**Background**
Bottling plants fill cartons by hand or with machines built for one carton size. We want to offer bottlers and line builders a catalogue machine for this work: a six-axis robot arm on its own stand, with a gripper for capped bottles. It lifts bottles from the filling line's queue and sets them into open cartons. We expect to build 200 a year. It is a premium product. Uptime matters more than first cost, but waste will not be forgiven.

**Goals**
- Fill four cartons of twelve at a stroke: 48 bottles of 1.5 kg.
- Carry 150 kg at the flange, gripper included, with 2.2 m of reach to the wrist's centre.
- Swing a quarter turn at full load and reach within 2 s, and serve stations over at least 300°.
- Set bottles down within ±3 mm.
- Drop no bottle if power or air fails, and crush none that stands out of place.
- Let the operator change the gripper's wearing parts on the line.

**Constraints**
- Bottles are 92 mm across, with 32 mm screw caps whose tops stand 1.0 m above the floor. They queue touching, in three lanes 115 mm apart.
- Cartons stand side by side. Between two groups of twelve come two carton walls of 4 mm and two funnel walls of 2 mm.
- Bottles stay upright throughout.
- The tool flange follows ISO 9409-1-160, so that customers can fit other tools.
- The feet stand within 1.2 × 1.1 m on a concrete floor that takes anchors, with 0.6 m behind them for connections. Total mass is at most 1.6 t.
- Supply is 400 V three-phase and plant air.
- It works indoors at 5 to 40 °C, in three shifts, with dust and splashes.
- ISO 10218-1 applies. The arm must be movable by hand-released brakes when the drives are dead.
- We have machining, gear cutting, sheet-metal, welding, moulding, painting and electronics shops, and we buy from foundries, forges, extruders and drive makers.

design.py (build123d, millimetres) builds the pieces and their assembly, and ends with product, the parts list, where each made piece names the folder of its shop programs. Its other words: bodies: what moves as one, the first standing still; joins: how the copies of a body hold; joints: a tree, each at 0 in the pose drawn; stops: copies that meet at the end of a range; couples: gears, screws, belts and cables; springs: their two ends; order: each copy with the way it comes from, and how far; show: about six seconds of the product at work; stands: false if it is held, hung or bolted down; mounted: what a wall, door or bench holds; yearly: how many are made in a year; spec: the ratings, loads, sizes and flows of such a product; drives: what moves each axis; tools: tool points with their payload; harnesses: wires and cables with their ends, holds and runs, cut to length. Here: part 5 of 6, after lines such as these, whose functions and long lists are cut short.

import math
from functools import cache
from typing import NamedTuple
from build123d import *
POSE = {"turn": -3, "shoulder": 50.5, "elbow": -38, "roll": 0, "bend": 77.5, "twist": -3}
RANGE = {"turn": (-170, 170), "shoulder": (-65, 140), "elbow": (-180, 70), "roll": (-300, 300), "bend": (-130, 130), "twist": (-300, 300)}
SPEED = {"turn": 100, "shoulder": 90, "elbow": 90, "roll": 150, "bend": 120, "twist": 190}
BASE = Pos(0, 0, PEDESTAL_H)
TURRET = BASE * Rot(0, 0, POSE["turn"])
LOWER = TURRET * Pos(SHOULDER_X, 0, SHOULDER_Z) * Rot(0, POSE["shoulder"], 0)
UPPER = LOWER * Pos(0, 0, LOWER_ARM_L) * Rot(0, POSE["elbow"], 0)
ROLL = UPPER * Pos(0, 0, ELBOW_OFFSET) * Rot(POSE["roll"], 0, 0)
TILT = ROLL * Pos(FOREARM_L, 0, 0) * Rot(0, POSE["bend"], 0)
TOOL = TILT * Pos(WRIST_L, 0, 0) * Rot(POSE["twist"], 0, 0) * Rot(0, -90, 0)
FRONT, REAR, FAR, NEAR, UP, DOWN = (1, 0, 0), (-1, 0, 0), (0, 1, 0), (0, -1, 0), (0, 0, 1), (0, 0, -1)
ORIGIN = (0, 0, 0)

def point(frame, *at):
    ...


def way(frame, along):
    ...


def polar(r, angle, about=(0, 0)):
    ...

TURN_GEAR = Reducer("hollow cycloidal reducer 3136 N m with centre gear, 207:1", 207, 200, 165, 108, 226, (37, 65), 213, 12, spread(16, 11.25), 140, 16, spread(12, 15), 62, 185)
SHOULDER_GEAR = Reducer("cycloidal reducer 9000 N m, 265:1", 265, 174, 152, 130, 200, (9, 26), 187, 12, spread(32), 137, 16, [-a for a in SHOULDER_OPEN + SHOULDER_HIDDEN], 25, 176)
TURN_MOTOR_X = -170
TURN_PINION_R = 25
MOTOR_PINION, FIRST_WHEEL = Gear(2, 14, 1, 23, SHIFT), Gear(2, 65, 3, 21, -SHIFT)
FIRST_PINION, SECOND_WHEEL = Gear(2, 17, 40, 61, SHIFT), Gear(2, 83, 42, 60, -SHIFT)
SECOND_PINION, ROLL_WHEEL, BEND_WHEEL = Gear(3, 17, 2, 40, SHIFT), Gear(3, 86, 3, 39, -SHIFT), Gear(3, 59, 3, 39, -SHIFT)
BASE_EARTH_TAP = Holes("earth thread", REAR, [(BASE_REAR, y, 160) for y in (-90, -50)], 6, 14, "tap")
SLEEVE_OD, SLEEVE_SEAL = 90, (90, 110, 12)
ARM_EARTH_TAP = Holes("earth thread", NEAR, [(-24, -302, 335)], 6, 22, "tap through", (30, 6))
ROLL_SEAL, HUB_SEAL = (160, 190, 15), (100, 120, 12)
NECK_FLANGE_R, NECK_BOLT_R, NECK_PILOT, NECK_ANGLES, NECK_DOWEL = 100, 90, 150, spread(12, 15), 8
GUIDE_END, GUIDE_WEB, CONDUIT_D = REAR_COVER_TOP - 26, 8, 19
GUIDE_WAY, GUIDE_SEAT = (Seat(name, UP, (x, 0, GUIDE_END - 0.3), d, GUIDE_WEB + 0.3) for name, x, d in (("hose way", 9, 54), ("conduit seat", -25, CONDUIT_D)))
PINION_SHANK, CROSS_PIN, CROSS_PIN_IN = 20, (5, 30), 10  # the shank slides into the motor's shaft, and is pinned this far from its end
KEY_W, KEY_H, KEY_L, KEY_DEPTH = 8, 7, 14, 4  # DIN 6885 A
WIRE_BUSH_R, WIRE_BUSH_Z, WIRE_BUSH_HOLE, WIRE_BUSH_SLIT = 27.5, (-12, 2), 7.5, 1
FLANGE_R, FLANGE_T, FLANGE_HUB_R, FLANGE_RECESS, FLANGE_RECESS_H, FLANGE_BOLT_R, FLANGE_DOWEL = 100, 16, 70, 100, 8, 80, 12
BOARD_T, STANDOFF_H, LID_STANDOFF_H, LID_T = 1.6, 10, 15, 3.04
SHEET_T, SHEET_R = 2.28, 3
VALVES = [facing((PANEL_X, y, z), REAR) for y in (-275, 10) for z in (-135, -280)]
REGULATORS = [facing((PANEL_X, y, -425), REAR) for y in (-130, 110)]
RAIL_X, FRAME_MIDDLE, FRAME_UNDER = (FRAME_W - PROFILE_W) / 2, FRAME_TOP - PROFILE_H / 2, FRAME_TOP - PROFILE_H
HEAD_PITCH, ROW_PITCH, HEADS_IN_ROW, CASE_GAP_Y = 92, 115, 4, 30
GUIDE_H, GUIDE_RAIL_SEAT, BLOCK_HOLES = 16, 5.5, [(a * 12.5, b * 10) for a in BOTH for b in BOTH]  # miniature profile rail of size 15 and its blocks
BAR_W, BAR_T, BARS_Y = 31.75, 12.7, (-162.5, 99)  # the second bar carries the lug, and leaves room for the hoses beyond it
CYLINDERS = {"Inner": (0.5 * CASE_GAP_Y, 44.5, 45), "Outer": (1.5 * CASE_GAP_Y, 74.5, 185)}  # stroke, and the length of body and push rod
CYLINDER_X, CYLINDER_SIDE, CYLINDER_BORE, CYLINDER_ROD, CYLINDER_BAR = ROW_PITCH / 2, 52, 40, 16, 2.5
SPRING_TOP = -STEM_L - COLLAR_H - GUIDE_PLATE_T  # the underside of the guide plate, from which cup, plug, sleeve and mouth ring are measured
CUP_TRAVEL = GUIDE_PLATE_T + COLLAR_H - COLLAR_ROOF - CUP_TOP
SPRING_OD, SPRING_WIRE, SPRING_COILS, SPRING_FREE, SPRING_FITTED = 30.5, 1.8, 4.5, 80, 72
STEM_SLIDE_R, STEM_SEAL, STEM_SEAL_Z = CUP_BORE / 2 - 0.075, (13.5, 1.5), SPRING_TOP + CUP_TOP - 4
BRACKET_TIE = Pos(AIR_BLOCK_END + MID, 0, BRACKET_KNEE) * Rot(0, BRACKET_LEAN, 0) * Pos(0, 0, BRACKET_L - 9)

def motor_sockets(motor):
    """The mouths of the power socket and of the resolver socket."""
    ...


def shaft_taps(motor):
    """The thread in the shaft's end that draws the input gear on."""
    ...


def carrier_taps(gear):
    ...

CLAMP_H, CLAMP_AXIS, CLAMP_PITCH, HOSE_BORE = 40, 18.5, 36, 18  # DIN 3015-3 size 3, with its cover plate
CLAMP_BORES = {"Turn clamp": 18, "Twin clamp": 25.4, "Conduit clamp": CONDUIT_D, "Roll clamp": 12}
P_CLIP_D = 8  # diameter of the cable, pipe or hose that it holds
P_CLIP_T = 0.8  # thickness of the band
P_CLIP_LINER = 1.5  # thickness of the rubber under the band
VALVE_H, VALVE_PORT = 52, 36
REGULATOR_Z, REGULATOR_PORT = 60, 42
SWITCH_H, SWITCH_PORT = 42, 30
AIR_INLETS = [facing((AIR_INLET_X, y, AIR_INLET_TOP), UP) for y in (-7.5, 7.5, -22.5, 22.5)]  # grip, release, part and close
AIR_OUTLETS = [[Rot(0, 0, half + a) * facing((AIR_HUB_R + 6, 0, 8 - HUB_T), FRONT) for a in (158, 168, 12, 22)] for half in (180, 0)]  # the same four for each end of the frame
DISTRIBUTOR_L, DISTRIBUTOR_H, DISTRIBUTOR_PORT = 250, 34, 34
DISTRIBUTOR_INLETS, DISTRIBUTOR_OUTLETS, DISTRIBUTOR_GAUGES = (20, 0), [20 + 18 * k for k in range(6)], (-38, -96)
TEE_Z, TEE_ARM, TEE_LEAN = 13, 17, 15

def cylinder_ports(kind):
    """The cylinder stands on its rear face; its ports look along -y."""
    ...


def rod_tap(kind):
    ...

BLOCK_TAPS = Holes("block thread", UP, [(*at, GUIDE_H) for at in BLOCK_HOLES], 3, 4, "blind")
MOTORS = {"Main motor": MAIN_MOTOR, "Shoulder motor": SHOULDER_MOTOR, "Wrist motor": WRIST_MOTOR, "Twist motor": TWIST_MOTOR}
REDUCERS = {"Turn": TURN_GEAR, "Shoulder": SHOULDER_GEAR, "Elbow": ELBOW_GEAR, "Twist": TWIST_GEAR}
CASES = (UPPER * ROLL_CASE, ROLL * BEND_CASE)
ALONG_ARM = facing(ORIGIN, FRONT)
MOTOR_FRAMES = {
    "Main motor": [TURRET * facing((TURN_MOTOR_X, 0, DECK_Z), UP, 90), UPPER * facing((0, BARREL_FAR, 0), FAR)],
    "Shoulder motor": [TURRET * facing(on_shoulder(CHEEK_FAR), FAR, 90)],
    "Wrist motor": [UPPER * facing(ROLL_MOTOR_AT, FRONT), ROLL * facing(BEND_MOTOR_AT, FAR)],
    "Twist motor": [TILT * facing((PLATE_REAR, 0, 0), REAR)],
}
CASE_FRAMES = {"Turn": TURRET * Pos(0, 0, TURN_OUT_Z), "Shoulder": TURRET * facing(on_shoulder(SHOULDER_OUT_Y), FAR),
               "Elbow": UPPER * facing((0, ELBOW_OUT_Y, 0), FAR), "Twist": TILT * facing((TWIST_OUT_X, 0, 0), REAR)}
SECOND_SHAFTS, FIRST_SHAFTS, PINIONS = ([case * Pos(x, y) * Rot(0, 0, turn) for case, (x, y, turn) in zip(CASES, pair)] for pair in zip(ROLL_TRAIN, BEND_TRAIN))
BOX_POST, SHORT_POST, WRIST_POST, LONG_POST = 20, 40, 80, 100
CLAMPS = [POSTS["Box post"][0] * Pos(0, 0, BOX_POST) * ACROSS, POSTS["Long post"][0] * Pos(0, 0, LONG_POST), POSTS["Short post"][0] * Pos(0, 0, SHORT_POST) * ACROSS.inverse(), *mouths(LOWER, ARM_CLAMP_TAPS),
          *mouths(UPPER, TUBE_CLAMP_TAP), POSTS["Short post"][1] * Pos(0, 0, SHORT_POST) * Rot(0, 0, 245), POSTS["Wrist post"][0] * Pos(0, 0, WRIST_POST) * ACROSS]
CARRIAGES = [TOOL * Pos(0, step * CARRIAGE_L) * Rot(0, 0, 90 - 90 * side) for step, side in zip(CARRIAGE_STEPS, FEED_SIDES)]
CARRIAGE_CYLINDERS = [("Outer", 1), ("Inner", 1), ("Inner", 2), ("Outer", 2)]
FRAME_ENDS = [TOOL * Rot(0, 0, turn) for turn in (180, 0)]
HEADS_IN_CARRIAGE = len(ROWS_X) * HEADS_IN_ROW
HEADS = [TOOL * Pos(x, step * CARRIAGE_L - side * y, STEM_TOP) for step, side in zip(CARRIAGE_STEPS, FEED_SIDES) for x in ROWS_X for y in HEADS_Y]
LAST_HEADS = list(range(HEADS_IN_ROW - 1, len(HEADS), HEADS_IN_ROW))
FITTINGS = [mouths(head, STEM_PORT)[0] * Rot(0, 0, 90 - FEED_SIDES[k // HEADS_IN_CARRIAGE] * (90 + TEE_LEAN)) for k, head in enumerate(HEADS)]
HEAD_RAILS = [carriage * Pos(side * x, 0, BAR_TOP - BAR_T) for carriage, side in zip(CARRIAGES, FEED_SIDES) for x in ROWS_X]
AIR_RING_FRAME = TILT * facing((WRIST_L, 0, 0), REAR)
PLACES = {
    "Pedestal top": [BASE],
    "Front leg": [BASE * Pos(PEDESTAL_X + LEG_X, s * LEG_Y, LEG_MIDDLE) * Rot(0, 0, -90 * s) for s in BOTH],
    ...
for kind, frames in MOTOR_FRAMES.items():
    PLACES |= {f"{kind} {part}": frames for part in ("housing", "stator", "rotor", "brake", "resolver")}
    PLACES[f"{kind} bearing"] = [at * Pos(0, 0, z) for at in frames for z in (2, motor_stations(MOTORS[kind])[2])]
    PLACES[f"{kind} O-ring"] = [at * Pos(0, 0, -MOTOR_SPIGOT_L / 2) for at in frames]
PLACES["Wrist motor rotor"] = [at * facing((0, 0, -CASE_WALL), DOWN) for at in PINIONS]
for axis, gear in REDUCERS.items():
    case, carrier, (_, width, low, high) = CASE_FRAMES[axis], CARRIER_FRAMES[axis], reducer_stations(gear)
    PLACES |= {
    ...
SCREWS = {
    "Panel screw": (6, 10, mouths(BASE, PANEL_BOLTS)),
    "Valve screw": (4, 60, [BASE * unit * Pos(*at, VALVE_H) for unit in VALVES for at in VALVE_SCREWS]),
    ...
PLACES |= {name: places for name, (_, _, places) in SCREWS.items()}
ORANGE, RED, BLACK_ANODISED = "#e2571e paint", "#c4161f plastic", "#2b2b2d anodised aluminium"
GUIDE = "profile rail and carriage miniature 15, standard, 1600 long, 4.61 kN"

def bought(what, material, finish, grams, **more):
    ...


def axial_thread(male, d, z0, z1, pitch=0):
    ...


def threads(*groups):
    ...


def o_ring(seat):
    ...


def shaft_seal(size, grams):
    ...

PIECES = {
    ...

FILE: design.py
    "Guide block": bought(GUIDE, "stainless steel 420", "blackened steel", 59, threads=threads(BLOCK_TAPS)),
    "Key": bought(f"parallel key DIN6885 A {KEY_W} x {KEY_H} x {KEY_L}, steel C45", "steel C45", "steel", 5),
    "Oil plug": bought("screw plug DIN908 M16x1.5 with captive seal, steel, hexagon socket 8", "steel", ORANGE, 22, threads=[axial_thread(True, 16, 0, -12, 1.5)]),
    "Drain plug": bought("taper screw plug DIN906 M16x1.5, steel, hexagon socket 8", "steel", ORANGE, 12, threads=[axial_thread(True, 16, 0, -10, 1.5)]),
    "Grease plug": bought("taper screw plug DIN906 M10x1, steel, hexagon socket 5", "steel", ORANGE, 4, threads=[axial_thread(True, 10, 0, -8, 1)]),
    **{name: bought(f"twin cable clamp DIN 3015-3, rubber inserts {bore} and {HOSE_BORE}", "PA6", "#e2571e plastic", 60) for name, bore in CLAMP_BORES.items()},
    "Clip band": bought("P-clip 8 mm, band 12 wide, rubber-lined steel, M5", "zinc steel", "zinc steel", 4.9),
    "Clip liner": bought("P-clip 8 mm, band 12 wide, rubber-lined steel, M5", "rubber", "black rubber", 0.9, flexible=True),
    **{f"{kind} grommet": bought(f"rubber membrane grommet 24 x 32 for a wall of {wall} mm", "rubber", "black rubber", 6 + wall) for kind, wall in (("Floor", 2), ("Housing", 10), ("Wrist", 5))},
    **{f"{kind} post": bought(f"hexagon standoff M8 x {h}, male and female, steel", "steel", "zinc steel", 1.1 * h, threads=[axial_thread(True, 8, 0, -12), axial_thread(False, 8, h, h - 14)])
       for kind, h in (("Box", BOX_POST), ("Short", SHORT_POST), ("Wrist", WRIST_POST), ("Long", LONG_POST))},
    "Wall standoff": bought("hexagon standoff M3 x 10, male and female, brass", "brass", "nickel", 2, threads=[axial_thread(True, 3, 0, -6), axial_thread(False, 3, STANDOFF_H, STANDOFF_H - 7)]),
    "Lid standoff": bought("hexagon standoff M3 x 15, tapped through, brass", "brass", "nickel", 3, threads=[axial_thread(False, 3, 0, LID_STANDOFF_H)]),
    **{f"{side} slot nut": bought(f"T-slot nut for profile, slot 8, M{size}, steel", "mild steel", "zinc steel", 12.6, threads=[axial_thread(False, size, 1.2, -6.4)]) for side, size in (("Upper", 8), ("Lower", 3), ("Side", 5))},
    "Guide sleeve": bought("hardened guide sleeve 32 x 25 x 16", "steel", "steel", 38),
    "Base washer": {"bought": "ISO7089 M24"},
    "Base bolt": {"bought": "ISO4017 M24x100"},
    "Clamp nut": {"bought": "ISO4032 M8"},
    **{f"{kind} dowel": {"bought": f"ISO2338 {d}x{length}"} for kind, d, length in (("Cover", 6, 20), ("Carrier", 6, 20), ("Neck", NECK_DOWEL, 20), ("Flange", FLANGE_DOWEL, 24), ("Adapter", FLANGE_DOWEL, 24))},
    "Stem seal": {"bought": "ORING {}x{}".format(*STEM_SEAL)},

    "Cross pin": {"bought": "ISO2338 {}x{}".format(*CROSS_PIN)},
    **{f"{kind} nut": {"bought": f"CLINCH M{size}"} for kind, size in (("Panel", 4), ("Box lid", 5), ("Socket plate", 5), ("Power socket", 4), ("Signal socket", 3))},
    "Earth stud": {"bought": "STUD M6x12"},
    "Earth nut": {"bought": "ISO7040 M6"},
    "Lid washer": {"bought": "ISO7089 M5"},
    "Cup shim": bought("shim ring 28 x 40 x 0.5, steel, DIN 988", "steel", "steel", 2.5),
    "Roll shim": bought("laminated shim ring 150 x 160 x 0.5, steel, peels by 0.05", "steel", "steel", 9),
    "Tilt shim": bought("laminated shim ring 100 x 108 x 0.5, steel, peels by 0.05", "steel", "steel", 5),
    "Buffer": bought("buffer sleeve 50 x 100 x 80, polyurethane rubber of 92 Shore A", "rubber", "black rubber", 560),
    "Sleeve seal": shaft_seal(SLEEVE_SEAL, 50), "Roll seal": shaft_seal(ROLL_SEAL, 160), "Hub seal": shaft_seal(HUB_SEAL, 55),
    **{f"Roll bearing {ring} ring": bought("thin section bearing 150 x 190 x 20, angular contact, 61 kN", "bearing steel 100Cr6", "ground steel", g) for ring, g in (("inner", 450), ("outer", 750))},
    **{f"Tilt bearing {ring} ring": bought("thin section bearing 100 x 140 x 20, sealed, clearance C4, 43 kN", "bearing steel 100Cr6", "ground steel", g) for ring, g in (("inner", 310), ("outer", 520))},
    **{f"Taper bearing {ring}": bought("taper roller bearing 30203, 17 x 40 x 13.25", "bearing steel 100Cr6", "ground steel", g) for ring, g in (("cup", 25), ("cone", 50))},
}
BRIGHT_SCREWS = ("Panel", "Earth", "Valve", "Regulator", "Box", "Power", "Signal", "Measurement", "Brake", "Roll", "Bend", "Trunnion", "Flange", "Clip", "Gripper", "Adapter", "Profile", "Bar", "Head", "Hoop", "Distributor", "Torque",
                 "Switch", "Socket", "Bracket", "Stem", "Saddle", "Guide", "Strip", "Lug", "Rod", "Inner", "Outer")
PIECES |= {name: {"bought": f"ISO4762 M{size}x{length}", "finish": "zinc steel" if name.split()[0] in BRIGHT_SCREWS else ORANGE} for name, (size, length, _) in SCREWS.items()}
for kind, (stroke, length, push_rod) in CYLINDERS.items():
    unit = f"compact air cylinder {CYLINDER_BORE} x {stroke:g}, ISO 15524, double-acting, with rubber bumpers, inside thread M8"
    PIECES[f"{kind} cylinder body"] = bought(unit, "aluminium", "aluminium", 4.2 * length, threads=threads(cylinder_ports(kind)))
    PIECES[f"{kind} cylinder rod"] = bought(unit, "steel", "ground steel", 1.8 * length, threads=threads(rod_tap(kind)))
    PIECES[f"{kind} push rod"] = bought(f"hexagon standoff M8 x {push_rod}, male and female, steel", "steel", "zinc steel", 1.1 * push_rod, threads=[axial_thread(True, 8, 0, -12), axial_thread(False, 8, push_rod, push_rod - 14)])

# Each part's finish and its share of the unit's mass
MOTOR_PARTS = {"housing": (ORANGE, 0.3), "stator": ("copper", 0.35), "rotor": ("steel", 0.2), "bearing": ("ground steel", 0.005), "brake": ("blackened steel", 0.13), "resolver": ("brass", 0.01)}
REDUCER_PARTS = {"pin housing": 0.25, "carrier": 0.3, "hold flange": 0.14, "crank": 0.02, "cycloid disc": 0.09, "main bearing": 0.03, "output seal": 0.003}
REDUCER_GRAMS = {"Turn": 72000, "Shoulder": 76000, "Elbow": 44000, "Twist": 8000}
INPUT_GEAR_GRAMS = {"Turn": 460, "Shoulder": 470, "Elbow": 1550, "Twist": 45}
for kind, motor in MOTORS.items():
    PIECES |= {f"{kind} {part}": bought(motor.name, "aluminium" if part == "housing" else "steel", finish, share * motor.grams) for part, (finish, share) in MOTOR_PARTS.items()}
    PIECES[f"{kind} rotor"]["threads"] = threads(*shaft_taps(motor))
    PIECES[f"{kind} O-ring"] = o_ring(motor.spigot)
for axis, gear in REDUCERS.items():
    PIECES |= {f"{axis} {part}": bought(gear.name, "steel", "ground steel", share * REDUCER_GRAMS[axis]) for part, share in REDUCER_PARTS.items()}
    PIECES[f"{axis} input gear"] = bought(gear.name, "steel", "ground steel", INPUT_GEAR_GRAMS[axis])
    PIECES[f"{axis} pin housing"]["finish"] = "black paint" if gear is SHOULDER_GEAR else ORANGE
    PIECES[f"{axis} output seal"] |= {"material": "rubber FKM", "finish": "black rubber"}
    PIECES[f"{axis} carrier"]["threads"] = threads(carrier_taps(gear))
    PIECES[f"{axis} case O-ring"] = o_ring(2 * gear.body_r)

# ---------------------------------------------------------------- bodies, joins and joints


def every(*names):
    """The copies of these pieces; a name with its number stands for itself."""
    return [copy for name in names for copy in ([f"{name}-{k + 1}" for k in range(len(PLACES[name]))] if name in PLACES else [name])]


def some(name, *numbers):
    return [f"{name}-{k}" for k in numbers]


def on_carriage(k, *names):
    """This carriage's share of the copies of these pieces."""
    return [copy for name in names for n, copy in enumerate(every(name)) if n * len(CARRIAGES) // len(PLACES[name]) == k - 1]


def motor_case(kind, k=1):
    return [*[f"{kind} {part}-{k}" for part in ("housing", "stator", "brake", "resolver")], *some(f"{kind} bearing", 2 * k - 1, 2 * k)]


def motor_screws(kind, k=1):
    return some(f"{kind} screw", *range(4 * k - 3, 4 * k + 1))


def mounted_motor(kind, k=1):
    return [*motor_case(kind, k), f"{kind} O-ring-{k}", *motor_screws(kind, k)]


def reducer_case(axis):
    return every(f"{axis} pin housing", f"{axis} main bearing", f"{axis} output seal")


def reducer_output(axis):
    return every(f"{axis} carrier", f"{axis} hold flange", f"{axis} crank", f"{axis} cycloid disc")


def mounted_case(axis):
    return [*reducer_case(axis), f"{axis} case O-ring", f"{axis} case screw"]


def clamps(*numbers):
    return [every(*CLAMP_BORES)[k - 1] for k in numbers] + some("Clamp screw", *numbers)


def cups(*numbers):
    return some("Taper bearing cup", *numbers)


def countershaft(stage, k):
    n = k + 2 * (stage == "First")
    return [f"{stage} shaft-{k}", f"Key-{n}", f"{stage} wheel-{k}", *some("Taper bearing cone", 2 * n - 1, 2 * n)]


AXIS_MOTORS = {"turn": ("Main motor", 1), "shoulder": ("Shoulder motor", 1), "elbow": ("Main motor", 2), "roll": ("Wrist motor", 1), "bend": ("Wrist motor", 2), "twist": ("Twist motor", 1)}
BODIES = {
    "base": every("Base"),
    "turret": every("Turret", "Stop pin", *some("Drain plug", 1, 3), "Centre bearing outer ring", "Sleeve seal", *mounted_case("Turn"), *mounted_case("Shoulder"), *mounted_motor("Main motor"), *mounted_motor("Shoulder motor"), *some("Oil plug", 1, 2, 3, 11),
                    "Board housing", "Board housing screw", "Board lid", "Lid seal", "Lid washer", "Board lid screw", "Measurement board", "Measurement board screw", "Wall standoff", "Brake board", "Brake board screw",
                    "Lid standoff", "Standoff screw", "Housing grommet", "Long post", "Short post-1", *clamps(2, 3)),
    "lower arm": every("Lower arm", *reducer_output("Shoulder"), *reducer_output("Elbow"), "Shoulder carrier screw", "Window screw", "Elbow carrier screw", "Buffer pin", "Buffer", "Earth screw-3", *clamps(4, 5)),
    "upper arm": every("Elbow housing", *mounted_case("Elbow"), *mounted_motor("Main motor", 2), *mounted_motor("Wrist motor"), "Rear cover", "Rear cover screw", "Cable guide", "Cable guide screw",
                       "Roll bearing outer ring", "Roll seal", "Hub seal", *cups(1, 2, 5, 6), *some("Cup shim", 1, 3), *some("Cover dowel", 1, 2), *some("Oil plug", 4, 5, 6, 7, 8), "Short post-2", *clamps(6, 7)),
    "wrist": every("Wrist housing", "Roll spindle", "Wheel sleeve", "Roll wheel", "Roll wheel screw", "Roll bearing inner ring", "Roll shim", "Neck", "Spindle screw", "Wrist screw", *mounted_motor("Wrist motor", 2),
                   "Neck dowel", "Gear cover", "Gear cover screw", "Cable cover", "Cable gasket", "Cable cover screw", "Tilt bearing outer ring", *cups(3, 4, 7, 8), *some("Cup shim", 2, 4), *some("Cover dowel", 3, 4),
                   *some("Oil plug", 9, 10), "Drain plug-2", "Wrist post", *clamps(8), "Clip band", "Clip liner", "Clip screw", "Wrist grommet"),
    "tilt": every("Tilt body", "Bend wheel", "Bend wheel screw", "Trunnion", "Trunnion screw", "Wire bush", "Tilt bearing inner ring", "Tilt shim", "Tilt cap", "Cap gasket", "Tilt cap screw", "Motor plate", *mounted_motor("Twist motor"), *mounted_case("Twist"),
                  "Grease plug", "Torque arm", "Torque arm screw", "Air ring", "Hose bracket", "Bracket screw"),
    "gripper": every("Tool flange", *reducer_output("Twist"), "Flange screw", "Flange dowel", "Air hub", "Gripper screw", "Adapter plate", "Adapter screw", "Long profile", "Cross profile", "Profile screw",
                     "Upper slot nut", "Lower slot nut", "Side slot nut", "Saddle", "Saddle screw", "Guide rail", "Guide rail screw", "Hoop", "Hoop screw", "Distributor", "Distributor screw",
                     "Carrier dowel", "Adapter dowel", *[f"{kind} cylinder {part}" for kind in CYLINDERS for part in ("body", "screw")], "Cylinder tee", "Cylinder elbow"),
    "centre gear": every("Turn centre gear", "Centre bearing inner ring"),
}
ROTOR_GEARS = {axis: every(f"{axis.title()} input gear", f"{axis.title()} gear screw") if axis.title() in REDUCERS else [f"Motor pinion-{k}", f"Cross pin-{k}"] for axis, (_, k) in AXIS_MOTORS.items()}
BODIES |= {f"{axis} rotor": [f"{kind} rotor-{k}", *ROTOR_GEARS[axis]] for axis, (kind, k) in AXIS_MOTORS.items()}
BODIES |= {f"{axis} {stage.lower()} shaft": countershaft(stage, k) for k, axis in ((1, "roll"), (2, "bend")) for stage in ("Second", "First")}
CARRIAGE_PIECES = ("Cross bar", "Guide block", "Bar screw", "Side strip", "Strip screw", "Drive lug", "Lug screw", "Rod screw", "Head rail", "Head rail screw", "Guide plate",
                   "Stem", "Stem screw", "Stem seal", "Cup screw", "Collar", "Head spring", "Push-in tee", "Push-in elbow")
BODIES |= {f"carriage {k}": [*on_carriage(k, *CARRIAGE_PIECES), f"{kind} cylinder rod-{n}", f"{kind} push rod-{n}"] for k, (kind, n) in enumerate(CARRIAGE_CYLINDERS, 1)}
HEAD_NUMBERS = range(1, len(HEADS) + 1)
CARRIAGE_OF = {k: f"carriage {(k - 1) // HEADS_IN_CARRIAGE + 1}" for k in HEAD_NUMBERS}
BODIES |= {f"head {k}": [f"{name}-{k}" for name in ("Cup", "Sleeve plug", "Grip sleeve", "Mouth ring")] for k in HEAD_NUMBERS}

CLINCHED = {"Valve panel": ["Panel nut"], "Connector box": ["Socket plate nut", "Earth stud"], "Box rim": ["Box lid nut"], "Socket plate": ["Power socket nut", "Signal socket nut"]}

# The pedestal is MAG welded with 5 mm fillets. The joint faces of the roll tube and the threads in the stems get sealant.
LEGS = ["Front leg-2", "Rear leg-2", "Rear leg-1", "Front leg-1"]
JOINS = [
    *[[leg, end, "weld"] for k, leg in enumerate(LEGS) for end in ("Pedestal top-1", f"Foot-{k + 1}")],
    *[[f"Long rail-{k}", f"{end} leg-{k}", "weld"] for k in (1, 2) for end in ("Front", "Rear")],
    *[[f"Cross rail-{n}", f"{end} leg-{k}", "weld"] for n, end in ((1, "Rear"), (2, "Front")) for k in (1, 2)],
    ["Box floor-1", "Connector box-1", "weld"], ["Box rim-1", "Connector box-1", "weld"], ["Box rim-1", "Box floor-1", "weld"],
    *[[nut, f"{sheet}-1", "press"] for sheet, nuts in CLINCHED.items() for nut in every(*nuts)],
    ["Cable sleeve-1", "Turn carrier-1", "glue"],  # retaining compound, which also keeps the oil in
    ["Centre bearing inner ring-1", "Turn centre gear-1", "press"], ["Centre bearing outer ring-1", "Turret-1", "press"],
    ["Sleeve seal-1", "Turret-1", "press"], ["Roll seal-1", "Elbow housing-1", "press"], ["Hub seal-1", "Rear cover-1", "press"],
    *[[ring, "Roll spindle-1", "press"] for ring in every("Roll bearing inner ring")],
    *[[f"Cross pin-{k}", f"{part}-{k}", "press"] for k in (1, 2) for part in ("Wrist motor rotor", "Motor pinion")],
    *[[part, f"{stage} shaft-{k}", "press"] for k in (1, 2) for stage in ("Second", "First") for part in countershaft(stage, k)[2:]],
    *[[f"Taper bearing cup-{k + n}", seat, "press"] for k, seat in enumerate(("Elbow housing-1", "Rear cover-1", "Wrist housing-1", "Gear cover-1"), 1) for n in (0, 4)],
    *[[dowel, "Neck-1", "press"] for dowel in every("Neck dowel")], ["Carrier dowel-1", "Tool flange-1", "press"], ["Adapter dowel-1", "Saddle-1", "press"],
    *[[pin, "Lower arm-1", "glue"] for pin in every("Buffer pin")],  # retaining compound; a screw in the equipment thread behind a pin pushes it out
    *[[f"{kind} bearing outer ring-{k}", seat, "press"] for kind, seat in (("Roll", "Elbow housing-1"), ("Tilt", "Wrist housing-1")) for k in (1, 2)],
    *[[f"Cover dowel-{k}", "Elbow housing-1" if k < 3 else "Wrist housing-1", "press"] for k in (1, 2, 3, 4)],
    ["Tilt bearing inner ring-1", "Bend wheel-1", "press"], ["Tilt bearing inner ring-2", "Trunnion-1", "press"], ["Flange dowel-1", "Tool flange-1", "press"],
    ["Lid seal-1", "Board lid-1", "glue"], *[[f"Buffer-{k}", f"Buffer pin-{k}", "glue"] for k in (1, 2)],
    ["Wire bush-1", "Trunnion-1", "press"], *[[f"Grip sleeve-{k}", f"{seat}-{k}", "press"] for k in HEAD_NUMBERS for seat in ("Sleeve plug", "Cup")],
]

AXES = {"turn": ("base", "turret", TURRET, UP), "shoulder": ("turret", "lower arm", LOWER, FAR), "elbow": ("lower arm", "upper arm", UPPER, FAR),
        "roll": ("upper arm", "wrist", ROLL, FRONT), "bend": ("wrist", "tilt", TILT, FAR), "twist": ("tilt", "gripper", TILT, FRONT)}


def spinning(name, axis, frame):
    """The hinge of a rotor or gear shaft, on the link that carries this axis's motor."""
    link, along = AXES[axis][2:]
    on = next(body for body, copies in BODIES.items() if motor_case(*AXIS_MOTORS[axis])[0] in copies)
    return {"name": name, "type": "hinge", "on": on, "moves": name, "at": point(frame), "axis": way(link, along)}


JOINTS = [{"name": axis, "type": "hinge", "on": on, "moves": moves, "at": point(frame), "axis": way(frame, along), "range": [end - POSE[axis] for end in RANGE[axis]]}
          for axis, (on, moves, frame, along) in AXES.items()]
JOINTS += [spinning(f"{axis} rotor", axis, MOTOR_FRAMES[kind][k - 1]) for axis, (kind, k) in AXIS_MOTORS.items()]
JOINTS += [spinning("centre gear", "turn", CASE_FRAMES["Turn"])]
PARTED = {f"carriage {k}": CYLINDERS[kind][0] for k, (kind, _) in enumerate(CARRIAGE_CYLINDERS, 1)}
JOINTS += [{"name": name, "type": "slide", "on": "gripper", "moves": name, "at": point(carriage, RAIL_X, BARS_Y[1], FRAME_UNDER - GUIDE_RAIL_SEAT), "axis": way(FRAME_ENDS[n - 1], FAR), "range": [0, stroke]}
           for (name, stroke), carriage, (_, n) in zip(PARTED.items(), CARRIAGES, CARRIAGE_CYLINDERS)]
JOINTS += [{"name": f"head {k}", "type": "slide", "on": CARRIAGE_OF[k], "moves": f"head {k}", "at": point(head, 0, 0, STEM_SEAL_Z), "axis": way(head, UP), "range": [0, CUP_TRAVEL]} for k, head in enumerate(HEADS, 1)]
STOPS = [{"joint": f"head {k}", "at": at, "between": [f"Cup-{k}", stop]} for k in HEAD_NUMBERS for at, stop in ((0, f"Cup screw-{k}"), (CUP_TRAVEL, f"Collar-{k}"))]
SPRINGS = [{"copy": f"Head spring-{k}", "from": [f"head {k}", point(head, 0, 0, SPRING_TOP - SPRING_FITTED)], "to": [CARRIAGE_OF[k], point(head, 0, 0, SPRING_TOP)]} for k, head in enumerate(HEADS, 1)]
CENTRE_RATIO = (-TURN_MOTOR_X - TURN_PINION_R) / TURN_PINION_R
COUPLES = [
    {"follows": "centre gear", "drive": "turn", "ratio": -TURN_GEAR.ratio / CENTRE_RATIO, "between": ["Turn centre gear-1", "Turn crank-1"], "unit": True},
    {"follows": "turn rotor", "drive": "centre gear", "ratio": -CENTRE_RATIO, "between": ["Turn input gear-1", "Turn centre gear-1"], "unit": True},
    *[{"follows": f"{axis.lower()} rotor", "drive": axis.lower(), "ratio": hand * REDUCERS[axis].ratio, "between": [f"{axis} input gear-1", f"{axis} crank-1"], "unit": True}
      for axis, hand in (("Shoulder", 1), ("Elbow", -1), ("Twist", 1))],
]
RATIOS = {axis.lower(): gear.ratio for axis, gear in REDUCERS.items()}
for k, axis, wheel in ((1, "roll", ROLL_WHEEL), (2, "bend", BEND_WHEEL)):
    second, first = f"{axis} second shaft", f"{axis} first shaft"
    JOINTS += [spinning(second, axis, SECOND_SHAFTS[k - 1]), spinning(first, axis, FIRST_SHAFTS[k - 1])]
    COUPLES += [{"follows": second, "drive": axis, "ratio": -wheel.teeth / SECOND_PINION.teeth, "between": [f"Second shaft-{k}", f"{axis.title()} wheel-1"]},
                {"follows": first, "drive": second, "ratio": -SECOND_WHEEL.teeth / FIRST_PINION.teeth, "between": [f"First shaft-{k}", f"Second wheel-{k}"]},
                {"follows": f"{axis} rotor", "drive": first, "ratio": -FIRST_WHEEL.teeth / MOTOR_PINION.teeth, "between": [f"Motor pinion-{k}", f"First wheel-{k}"]}]
    RATIOS[axis] = -math.prod(couple["ratio"] for couple in COUPLES[-3:])

# Rated torque: the motor's through the gearing at 80 % efficiency, and no more than the gearing bears.
# Twice that is at hand for speeding up, but 1.5 times at the bend, for the sake of its bearings.
GEARING_BEARS = {"turn": 3136, "shoulder": 9000, "elbow": 3724, "roll": 1200, "bend": 900, "twist": 490}
RATED = {axis: round(min(0.8 * MOTORS[kind].torque * RATIOS[axis], GEARING_BEARS[axis])) for axis, (kind, _) in AXIS_MOTORS.items()}
DRIVES = [{"joint": axis, "by": [f"{kind} stator-{k}", f"{kind} rotor-{k}"], "rated": RATED[axis], "peak": (1.5 if axis == "bend" else 2) * RATED[axis], "speed": SPEED[axis], "brake": True} for axis, (kind, k) in AXIS_MOTORS.items()]
CYLINDER_PULL = round(CYLINDER_BAR / 10 * math.pi / 4 * (CYLINDER_BORE ** 2 - CYLINDER_ROD ** 2))
DRIVES += [{"joint": name, "by": [f"{kind} cylinder body-{n}", f"{kind} cylinder rod-{n}"], "rated": CYLINDER_PULL, "peak": CYLINDER_PULL, "speed": 100} for name, (kind, n) in zip(PARTED, CARRIAGE_CYLINDERS)]

# ---------------------------------------------------------------- order of assembly


def place_of(copy):
    name, _, number = copy.rpartition("-")
    return PLACES[name][int(number) - 1]


def start(*names):
    return {"put": every(*names)}


def put(frame, side, travel, *names):
    return {"put": every(*names), "from": way(frame, side), "travel": travel}


def insert(*names, travel=40):
    """Steps for screws, plugs and the like, which come in along their own axes: one for each piece and direction."""
    steps = {}
    for copy in every(*names):
        name, along = copy.rpartition("-")[0], way(place_of(copy), UP)
        reach = SCREWS[name][1] + 5 if name in SCREWS else travel
        steps.setdefault((name, *(round(v, 3) for v in along)), {"put": [], "from": along, "travel": reach})["put"].append(copy)
    return list(steps.values())


def insert_sideways(name, centre):
    """Steps for a ring of screws under an overhang, which come in from outside the ring."""
    steps = []
    for copy in every(name):
        at, along = place_of(copy), Vector(way(place_of(copy), UP))
        out = at.position - centre.position
        steps.append({"put": [copy], "path": [tuple(along * (SCREWS[name][1] + 25)), tuple(out - along * out.dot(along))]})
    return steps


def group(name, *steps):
    return {"group": name, "steps": list(steps)}


def fit_motor(axis):
    kind, k = AXIS_MOTORS[axis]
    frame, (gear, fastener) = MOTOR_FRAMES[kind][k - 1], ROTOR_GEARS[axis]
    return [group(f"{axis} motor", start(*motor_case(kind, k), f"{kind} rotor-{k}"), put(frame, DOWN, 120, f"{kind} O-ring-{k}"), put(frame, DOWN, 120, gear), *insert(fastener)),
            put(frame, UP, 420, f"@{axis} motor"), *insert(*motor_screws(kind, k))]


def fit_reducer(axis, *more, under_screws=()):
    frame = CASE_FRAMES[axis]
    return [group(f"{axis} reducer", start(*reducer_case(axis), *reducer_output(axis)), put(frame, UP, 120, f"{axis} case O-ring"), *[put(frame, UP, 200, *names) for names in more]),
            put(frame, DOWN, 220, f"@{axis} reducer"), *[put(frame, DOWN, 60, name) for name in under_screws], *insert(f"{axis} case screw")]


def build_countershaft(stage, k):
    shaft, key, wheel, inner, _ = countershaft(stage, k)
    case = CASES[k - 1]
    return group(f"{stage} countershaft {k}", start(shaft), *insert(key), put(case, UP if stage == "Second" else DOWN, 50, wheel), put(case, DOWN, 30, inner))


def close_gear_case(k, wheel, cover, *seals):
    case = CASES[k - 1]
    return [put(case, UP, 60, *cups(2 * k - 1, 2 * k + 3)), put(case, UP, 80, wheel), *insert(wheel.lstrip("@") + " screw"),
            build_countershaft("First", k), put(case, UP, 100, f"@First countershaft {k}"), build_countershaft("Second", k), put(case, UP, 100, f"@Second countershaft {k}"),
            put(case, UP, 30, *some("Taper bearing cone", 2 * k, 2 * k + 4)), *insert(*some("Cover dowel", 2 * k - 1, 2 * k)),
            group(cover, start(cover), put(case, DOWN, 60, *some("Cup shim", k, k + 2), *seals), put(case, DOWN, 60, *cups(2 * k, 2 * k + 4))),
            put(case, UP, 100, f"@{cover}"), *insert(f"{cover} screw")]


def fit_cylinders(n):
    end, quartet = FRAME_ENDS[n - 1], range(4 * n - 3, 4 * n + 1)
    return [group(f"cylinders {n}", start(f"Cross profile-{n + 1}"), put(end, FRONT, 320, *some("Side slot nut", *quartet, *[k + 8 for k in quartet])),
                  *[put(end, FAR, 40, f"{kind} cylinder body-{n}", f"{kind} cylinder rod-{n}") for kind in CYLINDERS],
                  *insert(*[copy for kind in CYLINDERS for copy in (*some(f"{kind} cylinder screw", *quartet), f"{kind} push rod-{n}")]),
                  *insert(*some("Cylinder tee", 2 * n - 1, 2 * n), *some("Cylinder elbow", 2 * n - 1, 2 * n))),
            put(TOOL, UP, 100, f"@cylinders {n}")]


def fit_bars(k):
    return [group(f"lug {k}", start(f"Cross bar-{2 * k}"), *insert(*on_carriage(k, "Drive lug", "Lug screw"))), put(TOOL, DOWN, 100, f"@lug {k}"),
            {"put": [f"Rod screw-{k}"], "path": [tuple(Vector(way(PLACES["Rod screw"][k - 1], UP)) * 48), tuple(Vector(way(TOOL, DOWN)) * 150)]}, put(TOOL, DOWN, 40, f"Cross bar-{2 * k - 1}")]


def fit_row(row):
    heads = HEAD_NUMBERS[(row - 1) * HEADS_IN_ROW:row * HEADS_IN_ROW]
    return [group(f"row {row}", start(f"Head rail-{row}"), put(TOOL, DOWN, 30, *some("Stem", *heads)), *insert(*some("Stem screw", *heads))), put(TOOL, DOWN, 40, f"@row {row}")]


# A housing is warmed to take a bearing that already sits on its shaft.
ORDER = [
    start("Foot"), put(BASE, UP, 50, "Front leg", "Rear leg"), put(BASE, UP, 450, "Long rail"), put(BASE, UP, 450, "Cross rail"), put(BASE, UP, 50, "Pedestal top"),
    group("valve panel", start("Valve panel"), *insert("Panel nut"), *[put(BASE, REAR, 100, f"Valve body-{k}", f"Valve coil-{k}") for k in (1, 2, 3, 4)],
          *[put(BASE, REAR, 100, f"Regulator body-{k}", f"Regulator knob-{k}") for k in (1, 2)], *insert("Pressure switch", "Valve screw", "Regulator screw", "Switch screw")),
    put(BASE, REAR, 100, "@valve panel"), *insert("Panel screw", "Guide sleeve"),
    put(BASE, UP, 100, "Base"), *insert("Base washer", "Base bolt", travel=200),
    group("turret", start("Turret"), put(TURRET, DOWN, 140, "Sleeve seal", "Stop pin"), *fit_reducer("Turn", ["Cable sleeve"], ["Turn centre gear"], ["Centre bearing inner ring", "Centre bearing outer ring"]),
          group("base ring", start("Base ring"), put(BASE, UP, 60, "Stop block"), *insert("Stop block screw")), put(BASE, DOWN, 120, "@base ring"), *insert("Turn carrier screw")),
    put(BASE, UP, 100, "@turret"), *insert_sideways("Ring screw", BASE),
    *fit_reducer("Shoulder"), *fit_motor("turn"), *fit_motor("shoulder"), *insert(*some("Drain plug", 1, 3), *some("Oil plug", 1, 2, 3, 11)),
    put(TURRET, UP, 300, "Board housing"), *insert("Board housing screw", "Housing grommet", "Wall standoff", travel=130), put(TURRET, FAR, 130, "Measurement board"), *insert("Measurement board screw"),
    group("lower arm", start("Lower arm"), *insert("Buffer pin", "Buffer", travel=150)), put(LOWER, NEAR, 200, "@lower arm"), *insert("Shoulder carrier screw", "Window screw"),
    group("wrist", start("Wrist housing"),
          group("tilt", start("Tilt body"), group("twist drive", start("Motor plate"), *fit_motor("twist")), put(TILT, FRONT, 200, "@twist drive"), *fit_reducer("Twist", under_screws=["Torque arm"]),
                put(TILT, FRONT, 40, "Tool flange"), *insert("Carrier dowel", "Flange screw", "Flange dowel", "Grease plug", "Cap gasket", "Tilt cap", "Tilt cap screw")),
          put(ROLL, FRONT, 300, "@tilt"),
          group("trunnion", start("Trunnion"), put(ROLL, NEAR, 60, "Tilt shim"), put(ROLL, NEAR, 60, "Tilt bearing inner ring-2", "Tilt bearing outer ring-2")),
          put(ROLL, FAR, 60, "@trunnion"), *insert("Trunnion screw"),
          group("Bend wheel", start("Bend wheel"), put(ROLL, FAR, 60, "Tilt bearing inner ring-1", "Tilt bearing outer ring-1")),
          *close_gear_case(2, "@Bend wheel", "Gear cover"), *fit_motor("bend"), *insert(*some("Oil plug", 9, 10), "Drain plug-2"),
          group("neck", start("Neck"), *insert("Neck dowel")), put(ROLL, REAR, 40, "@neck"), *insert_sideways("Wrist screw", ROLL),
          put(ROLL, REAR, 40, "Roll spindle"), *insert("Spindle screw"), put(ROLL, REAR, 300, "Roll seal"), put(ROLL, REAR, 300, "Roll bearing inner ring-2", "Roll bearing outer ring-2")),
    group("upper arm", start("Elbow housing"),
          put(ROLL, FRONT, 320, "@wrist"), put(ROLL, REAR, 200, "Roll bearing inner ring-1", "Roll bearing outer ring-1"), put(ROLL, REAR, 200, "Roll shim"), put(ROLL, REAR, 200, "Wheel sleeve"),
          *close_gear_case(1, "Roll wheel", "Rear cover", "Hub seal"), put(ROLL, REAR, 60, "Cable guide"), *insert("Cable guide screw"),
          *fit_motor("roll"), *fit_reducer("Elbow"), *fit_motor("elbow"), *insert(*some("Oil plug", 4, 5, 6, 7, 8))),
    put(UPPER, FAR, 200, "@upper arm"), *insert("Elbow carrier screw"),
    group("box rim", start("Box rim"), *insert("Box lid nut")),
    group("connector box", start("Connector box"), *insert(*CLINCHED["Connector box"], travel=220), put(BASE, FRONT, 220, "Box floor"), put(BASE, UP, 40, "@box rim"),
          *insert("Floor grommet", "Box post", "Clamp nut", "Turn clamp-1")),
    *insert("Earth screw", "Base gasket"), put(BASE, REAR, 250, "@connector box"), *insert("Box screw", "Earth nut", "Socket gasket"),
    group("sockets", start("Socket plate"), *insert(*CLINCHED["Socket plate"], "Power socket", "Power socket screw", "Signal socket", "Signal socket screw")),
    put(BASE, REAR, 60, "@sockets"), *insert("Socket plate screw"),
    *insert("Short post", "Long post"), *insert("Wrist post", travel=230), put(BASE, UP, 400, "Turn clamp-2"), *insert("Twin clamp", "Conduit clamp", "Roll clamp", travel=150),
    put(ROLL, FAR, 40, "Clip band", "Clip liner"), *insert("Wire bush", "Clamp screw", "Clip screw"),
    group("board lid", start("Board lid"), put(TURRET, NEAR, 20, "Lid seal"), put(TURRET, NEAR, 20, "Lid washer", "Lid standoff"), *insert("Standoff screw"), put(TURRET, NEAR, 40, "Brake board"), *insert("Brake board screw")),
    put(TURRET, FAR, 60, "@board lid"), *insert("Board lid screw"),
    put(ROLL, FAR, 80, "Cable gasket"), group("cable cover", start("Cable cover"), *insert("Wrist grommet")), put(ROLL, FAR, 80, "@cable cover"), *insert("Cable cover screw"),
    *insert("Box lid gasket", "Box lid", "Box lid screw", "Power plug", "Signal plug"), put(BASE, REAR, 120, "Power plug screw"),
    group("gripper", start("Long profile"), put(TOOL, FAR, 1700, "Upper slot nut", "Lower slot nut"), put(TOOL, UP, 100, *some("Cross profile", 1, 4)), *fit_cylinders(1), *fit_cylinders(2), *insert("Profile screw"),
          put(TOOL, DOWN, 40, "Guide rail", "Guide block"), *insert("Guide rail screw"),
          put(TOOL, UP, 40, "Adapter plate"), put(TOOL, UP, 60, "Hoop"), put(TOOL, UP, 40, "Distributor"), put(TOOL, UP, 160, "Hoop screw"), *insert("Adapter screw", "Distributor screw"),
          put(TOOL, DOWN, 80, "Saddle"), *insert("Saddle screw", "Adapter dowel"), put(TOOL, UP, 180, "Air hub", "Air ring"), put(AIR_RING_FRAME, FRONT, 20, "Hose bracket"), *insert("Bracket screw")),
    put(TOOL, DOWN, 120, "@gripper"), *insert("Gripper screw", "Torque arm screw"),
    *[step for k in (1, 2, 3, 4) for step in fit_bars(k)], *insert("Bar screw"), put(TOOL, DOWN, 40, "Side strip"), *insert("Strip screw"),
    *[step for row in range(len(HEAD_RAILS)) for step in fit_row(row + 1)], *insert("Head rail screw", "Push-in tee", "Push-in elbow", travel=10),
    *[put(TOOL, DOWN, 160, name) for name in ("Collar", "Guide plate", "Stem seal", "Head spring", "Cup", "Cup screw")],
    *[put(TOOL, DOWN, 80, name) for name in ("Sleeve plug", "Grip sleeve", "Mouth ring")],
]

SHOW = [
    {"move": {"shoulder": 8, "elbow": 3, "bend": -11}, "seconds": 0.6},
    {"move": {"shoulder": -28, "elbow": 40, "bend": -12}, "seconds": 0.7},
    {"move": {"turn": 90, "twist": 90, **PARTED}, "seconds": 1.2},
    {"move": {"shoulder": 5, "elbow": 22, "bend": -27}, "seconds": 0.7},
    {"move": {"shoulder": -30, "elbow": 45, "roll": 15, "bend": -20}, "seconds": 0.7},
    {"move": {"turn": -85, "roll": -15, "twist": -85, **dict.fromkeys(PARTED, 0)}, "seconds": 2},
    {"move": {"turn": 0, "shoulder": 0, "elbow": 0, "roll": 0, "bend": 0, "twist": 0}, "seconds": 1.2},
]

# ---------------------------------------------------------------- wiring and air

# The controller stands in a cabinet of its own, at the far end of the floor cables.
# 400 V three-phase from its six drives: power plug, then U, V, W and earth to each motor (14, 29, 14, 7, 7 and 3.5 A).
# Earth: each motor earths the link that it is screwed to. Connector box and base each have 10 mm2 from one of the socket's two earth terminals,
# and the lower arm a wire from a second screw in the base: one wire to each terminal.
# 24 V from its supply, fused there at 1 A: signal plug, then to the measurement board (fused at 0.5 A, 5 V and 3 V on board).
# 24 V 3 A release line, through the two motor contactors: signal plug, brake board, then a pair of wires to each brake.
# 24 V service line for the brake board's buttons, fused at 4 A: it is live only while the cabinet's key switch stands at service, which locks the contactors open.
# Resolvers and thermistors: screened pairs from each motor to the measurement board, which reports all six angles 8000 times a second over RS-485.
# Every screen has a drain wire on a pin of its own at both ends, and the board ties them to its earthed housing.
# Valves: 24 V 0.13 A each from the cabinet's outputs. The third is open without current and feeds the gripper at 2 bar, past the pressure switch.
# The fourth is shut without current and pilots the distributors' exhausts, so that no loss of power, air or a hose on the arm drops a bottle.
# The first parts the gripper's carriages and the second closes them, at 2.5 bar.
# The stop button opens both contactors: that cuts the drives and the release line, and the brakes close.

LINK_NETS, BRAKE_FEED_NETS = ("+24V", "GND", "SCREEN", "LINK_A", "LINK_B", "SCREEN"), ("SERVICE", "GND", "RELEASE")
MOTOR_AMPS, BRAKE_AMPS = (14, 29, 14, 7, 7, 3.5), (0.6, 0.7, 0.6, 0.4, 0.4, 0.3)
MOTOR_WIRES = ("AWG12", "10 mm2", "AWG12", "AWG16", "AWG16", "1 mm2")
MOTOR_PLUGS = [(f"M{size} 6", "M12 12") for size in (23, 40, 23, 17)] + 2 * [("Mini-Fit 2x3", "Micro-Fit 2x6")]
CORE_COLOURS = ("white", "brown", "green", "yellow", "grey", "pink", "blue", "red")
RESOLVER_SOCKETS = {"J2": 18, "J3": 20, "J4": 24}  # each takes two axes; their numbers of pins differ, so that the plugs can't be swapped


def resolver_cables(axis):
    """The cables of a resolver, each with its screen last: exciter, sine and cosine windings, and the motor's thermistor, which lies in one chain with the others.
    Through the roll and bend axes they run as thin single pairs, which bear the twist."""
    pairs = [("EXC", "GND"), *[(f"{winding}{axis}A", f"{winding}{axis}B") for winding in ("SIN", "COS")], (f"PTC{axis - 1}", f"PTC{axis}" if axis < 6 else "GND")]
    return [(*nets, "SCREEN") for nets in (pairs if axis > 4 else [sum(pairs, ())])]


def screened(nets, mm2, d, start, end, first_pins, amps):
    cores = [[net, *[str(pin + k) for pin in first_pins], *(["drain"] if net == "SCREEN" else [CORE_COLOURS[k], amps])] for k, net in enumerate(nets)]
    return {"kind": f"{len(nets) - 1}x{mm2} screened robot cable with drain wire, twisted pairs, orange", "d": d, "from": start, "to": end, "cores": cores}


def via(frame, *points):
    return [point(frame, *at) for at in points]


def coil(frame, first, last, steps):
    """Points on a spiral about the frame's z, between two places (radius, angle, height)."""
    places = [[a + (b - a) * k / steps for a, b in zip(first, last)] for k in range(steps + 1)]
    return [point(frame, *polar(r, angle), z) for r, angle, z in places]


def end_on(copy, by, frame, at=ORIGIN, out=UP, **more):
    return {"on": copy, "by": by, "at": point(frame, *at), "out": way(frame, out), **more}


def open_end(at, out):
    return {"by": "open", "at": point(BASE, *at), "out": out}


def breakout(frame, at, along):
    return {"at": point(frame, *at), "along": way(frame, along)}


def clamped(hand):
    return {f"c{k + 1}": {"by": copy, **breakout(CLAMPS[k], (hand * CLAMP_PITCH / 2, 0, CLAMP_AXIS), FAR)} for k, copy in enumerate(every(*CLAMP_BORES))}


def socket_back(name, by, z, columns, rows, pitch):
    grid = [(pitch * (c - (columns - 1) / 2), pitch * (r - (rows - 1) / 2), z) for r in range(rows) for c in range(columns)]
    return end_on(f"{name}-1", by, PLACES[name][0], (0, 0, z), DOWN, pins={str(k): at for k, at in enumerate(via(PLACES[name][0], *grid), 1)})


def covered(cover, *run):
    return {"via": list(run), "cover": cover}


def hose(d, start, end):
    return {"kind": f"blue PU air hose {d}x{d - 2}", "d": d, "from": start, "to": end}


def lead(name, start, length, points, end, cable):
    return {"name": name, "ends": {"a": start, "b": end}, "runs": [["a", length, *points, "b"]], "cables": [{"from": "a", "to": "b", **cable}]}


# Wires and hoses are laid into the open clamps. In the base they lie loose in a wide coil round the axis, which spreads the turn over more than a metre.
ARM_HARNESS = {
    "name": "Arm", "after": "Clip liner-1",
    "ends": {"power": socket_back("Power socket", "spring", -14, 2, 13, 8), "signal": socket_back("Signal socket", "solder", -10, 3, 3, 4),
             "link": {"board": "Measurement board-1", "ref": "J1"},
             **{f"resolvers {ref}": {"board": "Measurement board-1", "ref": ref} for ref in RESOLVER_SOCKETS},
             "feed": {"board": "Brake board-1", "ref": "J1"}, "brakes": {"board": "Brake board-1", "ref": "J2"},
             "box earth": end_on("Earth stud-1", "ring M6", PLACES["Earth stud"][0], (0, 0, SHEET_T), REAR),
             "base earth": end_on("Earth screw-1", "ring M6", BASE, BASE_EARTH_TAP.at[0], DOWN), "bond": end_on("Earth screw-2", "ring M6", BASE, BASE_EARTH_TAP.at[1], DOWN),
             "arm earth": end_on("Earth screw-3", "ring M6", LOWER, ARM_EARTH_TAP.at[0], DOWN)},
    "holds": {**clamped(-1), "clip": {"by": "Clip liner-1", **breakout(PLACES["Clip liner"][0], (0, 0, P_CLIP_D / 2 + P_CLIP_LINER + P_CLIP_T), FAR)},
              "box": breakout(BASE, (-455, -32, 66), (1, 0.6, -0.3)), "deck": breakout(TURRET, (-18, 13, 515), UP), "fork": breakout(TURRET, (-16, 42, 572), (0.2, 1, 0.9)),
              "rise": breakout(TURRET, (-40, 105, 652), (0, 1, 0.45)), "boards": breakout(TURRET, (50, 190, 560), (0, 0.7, -1)),
              "y1": breakout(TURRET, (-112, 215, 648), (-1, 0.1, -0.3)), "y2": breakout(TURRET, (245, 339, 460), (1, 0, -0.5)),
              "arm": breakout(LOWER, (-4, -317, 245), UP), "elbow": breakout(UPPER, (85, 138, 190), (-0.4, 0, -1)), "y3": breakout(UPPER, (205, 215, 70), DOWN), "y4": breakout(UPPER, (151, 210, 214), (0, 1, 0.6)),
              "bay": breakout(ROLL, (530, 136, 8), FRONT), "y6": {"by": "Wire bush-1", "after": "Wire bush-1", **breakout(PLACES["Wire bush"][0], (0, 0, sum(WIRE_BUSH_Z) / 2), DOWN)},
              "guide": {"by": "Cable guide-1", **breakout(CASES[0], (GUIDE_SEAT.at[0], 0, GUIDE_END + GUIDE_WEB / 2), DOWN)}},
    "runs": [
        ["power", 165, "box"], ["signal", 125, "box"], ["box", 56, "c1"], ["power", 200, "box earth"], ["power", 220, "base earth"], ["bond", 130, "box"],
        ["c1", 1330, *via(BASE, (-230, -45, 55)), *coil(BASE, (135, -125, 45), (45, 190, 150), 7), *via(BASE, (-15, -8, 250)), "c2"],
        covered("orange sleeve", "c2", 53, "deck"), covered("orange sleeve", "deck", 69, "fork"), covered("orange sleeve", "fork", 112, *via(TURRET, (-25, 72, 618)), "rise"),
        covered("orange sleeve", "fork", 190, *via(TURRET, (40, 95, 578), (50, 135, 580)), "boards"),
        *[["boards", length, end] for end, length in (("link", 140), ("resolvers J2", 115), ("resolvers J3", 100), ("resolvers J4", 110), ("feed", 80), ("brakes", 85))],
        covered("orange sleeve", "rise", 148, *via(TURRET, (-58, 180, 664)), "y1"), covered("orange sleeve", "y1", 92, "m1"), ["y1", 145, "r1"],
        covered("orange sleeve", "rise", 475, *via(TURRET, (10, 175, 668), (130, 290, 635), (195, 335, 530)), "y2"), covered("orange sleeve", "y2", 120, "m2"), ["y2", 110, "r2"],
        covered("orange sleeve", "deck", 410, *via(TURRET, (-25, -5, 570), (-45, -70, 590), (-60, -140, 530), (-45, -205, 478)), "c3"),
        covered("conduit 19", "c3", 630, *via(TURRET, (170, -275, 485), (310, -320, 620)), "c4"),
        covered("orange sleeve", "c4", 55, "arm"), covered("orange sleeve", "arm", 558, "c5"), ["arm", 88, "arm earth"],
        covered("conduit 19", "c5", 660, *via(UPPER, (40, -320, 70), (95, -250, 250), (97, -120, 335)), "c6"),  # this slack is taken up as the elbow bends
        covered("orange sleeve", "c6", 240, *via(UPPER, (97, 100, 300)), "elbow"),
        covered("orange sleeve", "elbow", 235, *via(UPPER, (100, 160, 125), (170, 195, 125)), "y3"), covered("orange sleeve", "y3", 75, "m3"), ["y3", 135, "r3"],
        covered("orange sleeve", "elbow", 195, *via(UPPER, (104, 150, 135), (148, 168, 162)), "y4"), covered("orange sleeve", "y4", 80, "m4"), ["y4", 105, "r4"],
        covered("orange sleeve", "elbow", 395, *via(UPPER, (20, 125, 122), (-80, 105, 112), (-108, 88, 25)), "c7"),
        covered("conduit 14", "c7", 480, *via(UPPER, (-260, 70, -25), (-345, 20, 65), (-330, -20, 172)), "guide"), ["guide", 680, *via(UPPER, (-100, 0, 200), (300, 0, 200)), "c8"],
        ["c8", 195, *via(ROLL, (485, 40, 16), (490, 100, 12)), "bay"], ["bay", 100, "m5"], ["bay", 110, "r5"], ["bay", 160, "clip"],
        ["clip", 290, *via(ROLL, (770, 141, 35), (850, 154, 40)), "y6"], ["y6", 55, "m6"], ["y6", 60, "r6"],
    ],
    "wires": [[net, f"signal.{k + len(LINK_NETS)}", f"feed.{k}", f"AWG20 PTFE flex {colour}", 3] for k, (net, colour) in enumerate(zip(BRAKE_FEED_NETS, ("red", "blue", "orange")), 1)],
    "cables": [screened(LINK_NETS[k:k + 3], 0.25, 3.2, "signal", "link", (k + 1, k + 1), 0.1) for k in (0, 3)],
}

for n, (kind, k) in enumerate(AXIS_MOTORS.values(), 1):
    for end, plug, mouth in zip("mr", MOTOR_PLUGS[n - 1], motor_sockets(MOTORS[kind])):
        ARM_HARNESS["ends"][f"{end}{n}"] = end_on(f"{kind} housing-{k}", plug, MOTOR_FRAMES[kind][k - 1] * mouth, keyed="by label and length")
    ARM_HARNESS["wires"] += [[f"{phase}{n}", f"power.{4 * n - 4 + pin}", f"m{n}.{pin}", f"{MOTOR_WIRES[n - 1]} PTFE flex 600 V orange", MOTOR_AMPS[n - 1]] for pin, phase in enumerate("UVW", 1)]
    ARM_HARNESS["wires"] += [["PE", f"power.{4 * n}", f"m{n}.4", f"{MOTOR_WIRES[n - 1]} PTFE flex 600 V green-yellow"],
                             *[[net, f"brakes.{n + 6 * pin}", f"m{n}.{5 + pin}", f"AWG{20 if n == 2 else 22} PTFE flex 600 V orange", BRAKE_AMPS[n - 1]] for pin, net in enumerate((f"BRAKE{n}", "GND"))]]
    socket, cables = list(RESOLVER_SOCKETS)[(n - 1) // 2], resolver_cables(n)
    for c, nets in enumerate(cables):
        first_pins = [1 + len(nets) * before for before in (c + len(cables) * ((n - 1) % 2), c)]
        ARM_HARNESS["cables"].append(screened(nets, 0.08, 2.4 if n > 4 else 4.4, f"resolvers {socket}", f"r{n}", first_pins, 0.02))
ARM_HARNESS["wires"] += [["PE", source, f"{end} earth.1", f"{size} PTFE flex 600 V green-yellow"]
                         for source, end, size in (("power.25", "box", "10 mm2"), ("power.26", "base", "10 mm2"), ("bond.1", "arm", "AWG12"))]


def valve_port(k, y):
    return end_on(f"Valve body-{k}", "fitting", PLACES["Valve body"][k - 1], (VALVE_PORT, y, VALVE_H / 2), FRONT)


def head_port(k, side):
    """The arm of a head's fitting that looks toward its row's feed (1) or away from it (-1)."""
    name, heads = ("Push-in elbow", LAST_HEADS) if k in LAST_HEADS else ("Push-in tee", [n for n in range(len(HEADS)) if n not in LAST_HEADS])
    return end_on(f"{name}-{heads.index(k) + 1}", "fitting", FITTINGS[k], (side * TEE_ARM, 0, TEE_Z), (side, 0, 0))


def switch_port(by, out):
    return end_on("Pressure switch-1", by, PLACES["Pressure switch"][0], (out[0] * SWITCH_PORT, out[1] * SWITCH_PORT, VALVE_H / 2), out)


def distributor_port(n, x, out):
    return end_on(f"Distributor-{n}", "fitting", PLACES["Distributor"][n - 1], (x, out[1] * DISTRIBUTOR_PORT, DISTRIBUTOR_H / 2), out)


def cylinder_port(fitting, k, side):
    return end_on(f"Cylinder {fitting}-{k}", "fitting", PLACES[f"Cylinder {fitting}"][k - 1], (side * TEE_ARM, 0, TEE_Z), (side, 0, 0))


# The hoses go in with the wires. Their ends are led out through the wrist's cover as it goes on, and are plugged once the gripper hangs.
AIR_HARNESS = {
    "name": "Gripper air", "after": "Clip liner-1",
    "ends": {"v1": switch_port("fitting", NEAR), "v2": valve_port(4, -10), "v3": valve_port(1, -10), "v4": valve_port(2, -10),
             **{f"in{k}": end_on("Air ring-1", "fitting", AIR_RING_FRAME * port, after="Torque arm screw-1") for k, port in enumerate(AIR_INLETS, 1)}},
    "holds": {**clamped(1), "panel": breakout(BASE, (-536, 112, -25), UP), "ring": {"tie": "Hose bracket-1", "after": "Torque arm screw-1", **breakout(AIR_RING_FRAME * BRACKET_TIE, (-10, 0, 0), DOWN)}},
    "runs": [
        ["v1", 75, "panel"], ["v2", 300, *via(BASE, (-550, 105, -225), (-558, 108, -120)), "panel"],
        ["v3", 485, *via(BASE, (-575, -120, -140), (-592, 20, -165), (-572, 95, -110)), "panel"], ["v4", 525, *via(BASE, (-575, -130, -255), (-600, 20, -185), (-578, 100, -120)), "panel"],
        covered("white ties", "panel", 265, *via(BASE, (-535, 105, 22), (-515, 70, 80), (-460, 22, 68)), "c1"),
        ["c1", 1170, *via(BASE, (-230, -5, 58)), *coil(BASE, (98, -125, 50), (24, 170, 135), 7), *via(BASE, (10, -12, 250)), "c2"],
        covered("white ties", "c2", 500, *via(TURRET, (12, 10, 540), (-10, -60, 595), (-60, -150, 560), (-55, -235, 490)), "c3"),
        covered("white ties", "c3", 600, *via(TURRET, (180, -300, 475), (325, -335, 605)), "c4"),
        covered("white ties", "c4", 614, "c5"),
        covered("white ties", "c5", 680, *via(UPPER, (70, -322, 60), (124, -255, 250), (126, -120, 338)), "c6"),
        covered("white ties", "c6", 550, *via(UPPER, (115, 90, 320), (40, 140, 240), (-40, 135, 155), (-105, 125, 110), (-118, 108, 50)), "c7"),
        # Behind the elbow the hoses lie beside the conduit's loop; in the roll tube they are coiled round the wires, and wind up as the wrist rolls.
        ["c7", 1460, *via(UPPER, (-250, 85, 8), (-322, 58, 72), (-312, 28, 160), (-258, 16, 192)), *coil(ROLL * ALONG_ARM, (35, 0, -160), (35, 990, 370), 18), "c8"],
        ["c8", 865, *via(ROLL, (485, 40, -14), (495, 110, -22), (560, 146, -35), (700, 146, -48), (835, 130, -55), (880, 144, -14), (887, 172, 0)), *via(AIR_RING_FRAME, (196, 0, 197), (224, 0, 150), (180, 0, 90)), "ring"],
        ["ring", 43, "in1"], ["ring", 43, "in2"], ["ring", 50, "in3"], ["ring", 50, "in4"],
    ],
    "cables": [hose(d, f"v{k}", f"in{k}") for k, d in enumerate((8, 6, 6, 6), 1)],
}
HARNESSES = [
    ARM_HARNESS, AIR_HARNESS,
    lead("Power floor cable", end_on("Power socket-1", "heavy-duty 24", PLACES["Power plug"][0], (0, 0, 122), drawn="Power plug-1"), 1365,
         via(BASE, (-860, -110, 0), (-880, -90, -300), (-700, -90, -640)), open_end((-300, -100, -725), REAR), {"kind": "4x10 screened cable with 21 thinner cores, black", "d": 30, "amps": max(MOTOR_AMPS)}),
    lead("Signal floor cable", end_on("Signal socket-1", "M23 12", PLACES["Signal plug"][0], (0, 0, 76), drawn="Signal plug-1"), 1260,
         via(BASE, (-740, -50, 0), (-800, -40, -300), (-720, -30, -690)), open_end((-300, -30, -735), REAR), {"kind": "8x0.75 screened cable, twisted pairs, grey", "d": 9, "amps": 3}),
    lead("Switch hose", valve_port(3, -10), 50, [], switch_port("fitting", REAR), hose(8, "a", "b")),
    lead("Switch cable", switch_port("lead", FRONT), 650, via(BASE, (-526, 240, -190)), open_end((-526, 250, -700), UP), {"kind": "2x0.5 cable, black", "d": 5, "amps": 0.02}),
]
for k, valve in enumerate(VALVES, 1):
    n, (x, y, z) = (k + 1) // 2, valve.position
    outlet = end_on(f"Regulator body-{n}", "fitting", PLACES["Regulator body"][n - 1], (-REGULATOR_PORT, 0, REGULATOR_Z + (10 if k % 2 else -22)), REAR)
    HARNESSES += [lead(f"Valve {k} supply", outlet, (340, 180, 340, 205)[k - 1], [], valve_port(k, 10), hose(8, "a", "b")),
                  lead(f"Valve {k} cable", end_on(f"Valve coil-{k}", "lead", BASE * valve, (-14, -54, 59), REAR), 665 if k % 2 else 510, via(BASE, (x - 50, y - 50 - 8 * (k % 2), z)),
                       open_end((x - 30, y - 50 - 8 * (k % 2), -700), UP), {"kind": "2x0.5 cable, black", "d": 5, "amps": 0.13})]
for n, regulator in enumerate(REGULATORS, 1):
    x, y, z = regulator.position
    inlet = end_on(f"Regulator body-{n}", "fitting", BASE * regulator, (REGULATOR_PORT, 0, REGULATOR_Z), FRONT)
    HARNESSES.append(lead(f"Plant air {n}", inlet, 320, [], open_end((x - REGULATOR_Z, y + 85, -700), UP), hose(8, "a", "b")))
DISTRIBUTOR_FEEDS = [(675, [(160, -65, -45), (160, -120, -15), (20, -300, 10), (-70, -440, 80)]), (410, [(-160, 65, -45), (-165, 125, -14), (-90, 195, 20), (-40, 222, 80)])]
PILOT_FEEDS = [(710, [(176, -42, -45), (180, -120, -15), (45, -300, 10), (-48, -440, 80)]), (440, [(-176, 42, -45), (-185, 125, -14), (-115, 208, 20), (-60, 228, 80)])]
CYLINDER_FEEDS = [(370, [(176, 42, -45), (182, 110, -14), (165, 190, -22), (120, 194, -58)]), (330, [(160, 65, -45), (160, 120, -15), (150, 197, -18), (115, 215, -55)])]
ROW_FEED_L = [(565, 585, 620), (575, 590, 620), (425, 400, 405), (430, 400, 395)]
for n, (end, outlets) in enumerate(zip(FRAME_ENDS, AIR_OUTLETS), 1):
    grip, release, *drive = (end_on("Air hub-1", "fitting", TOOL * port) for port in outlets)
    for kind, source, (length, points), x, d in zip(("feed", "pilot"), (grip, release), (DISTRIBUTOR_FEEDS[n - 1], PILOT_FEEDS[n - 1]), DISTRIBUTOR_INLETS, (8, 6)):
        HARNESSES.append(lead(f"Distributor {kind} {n}", source, length, via(TOOL, *points), distributor_port(n, x, NEAR), hose(d, "a", "b")) | {"after": "Bracket screw-1"})
    for k, source, (length, points), link in zip((2 * n - 1, 2 * n), drive, CYLINDER_FEEDS, (84, 92)):
        HARNESSES += [lead(f"Cylinder feed {k}", source, length, via(end, *points), cylinder_port("tee", k, 1), hose(6, "a", "b")),
                      lead(f"Cylinder link {k}", cylinder_port("tee", k, -1), link, [], cylinder_port("elbow", k, 1), hose(6, "a", "b"))]
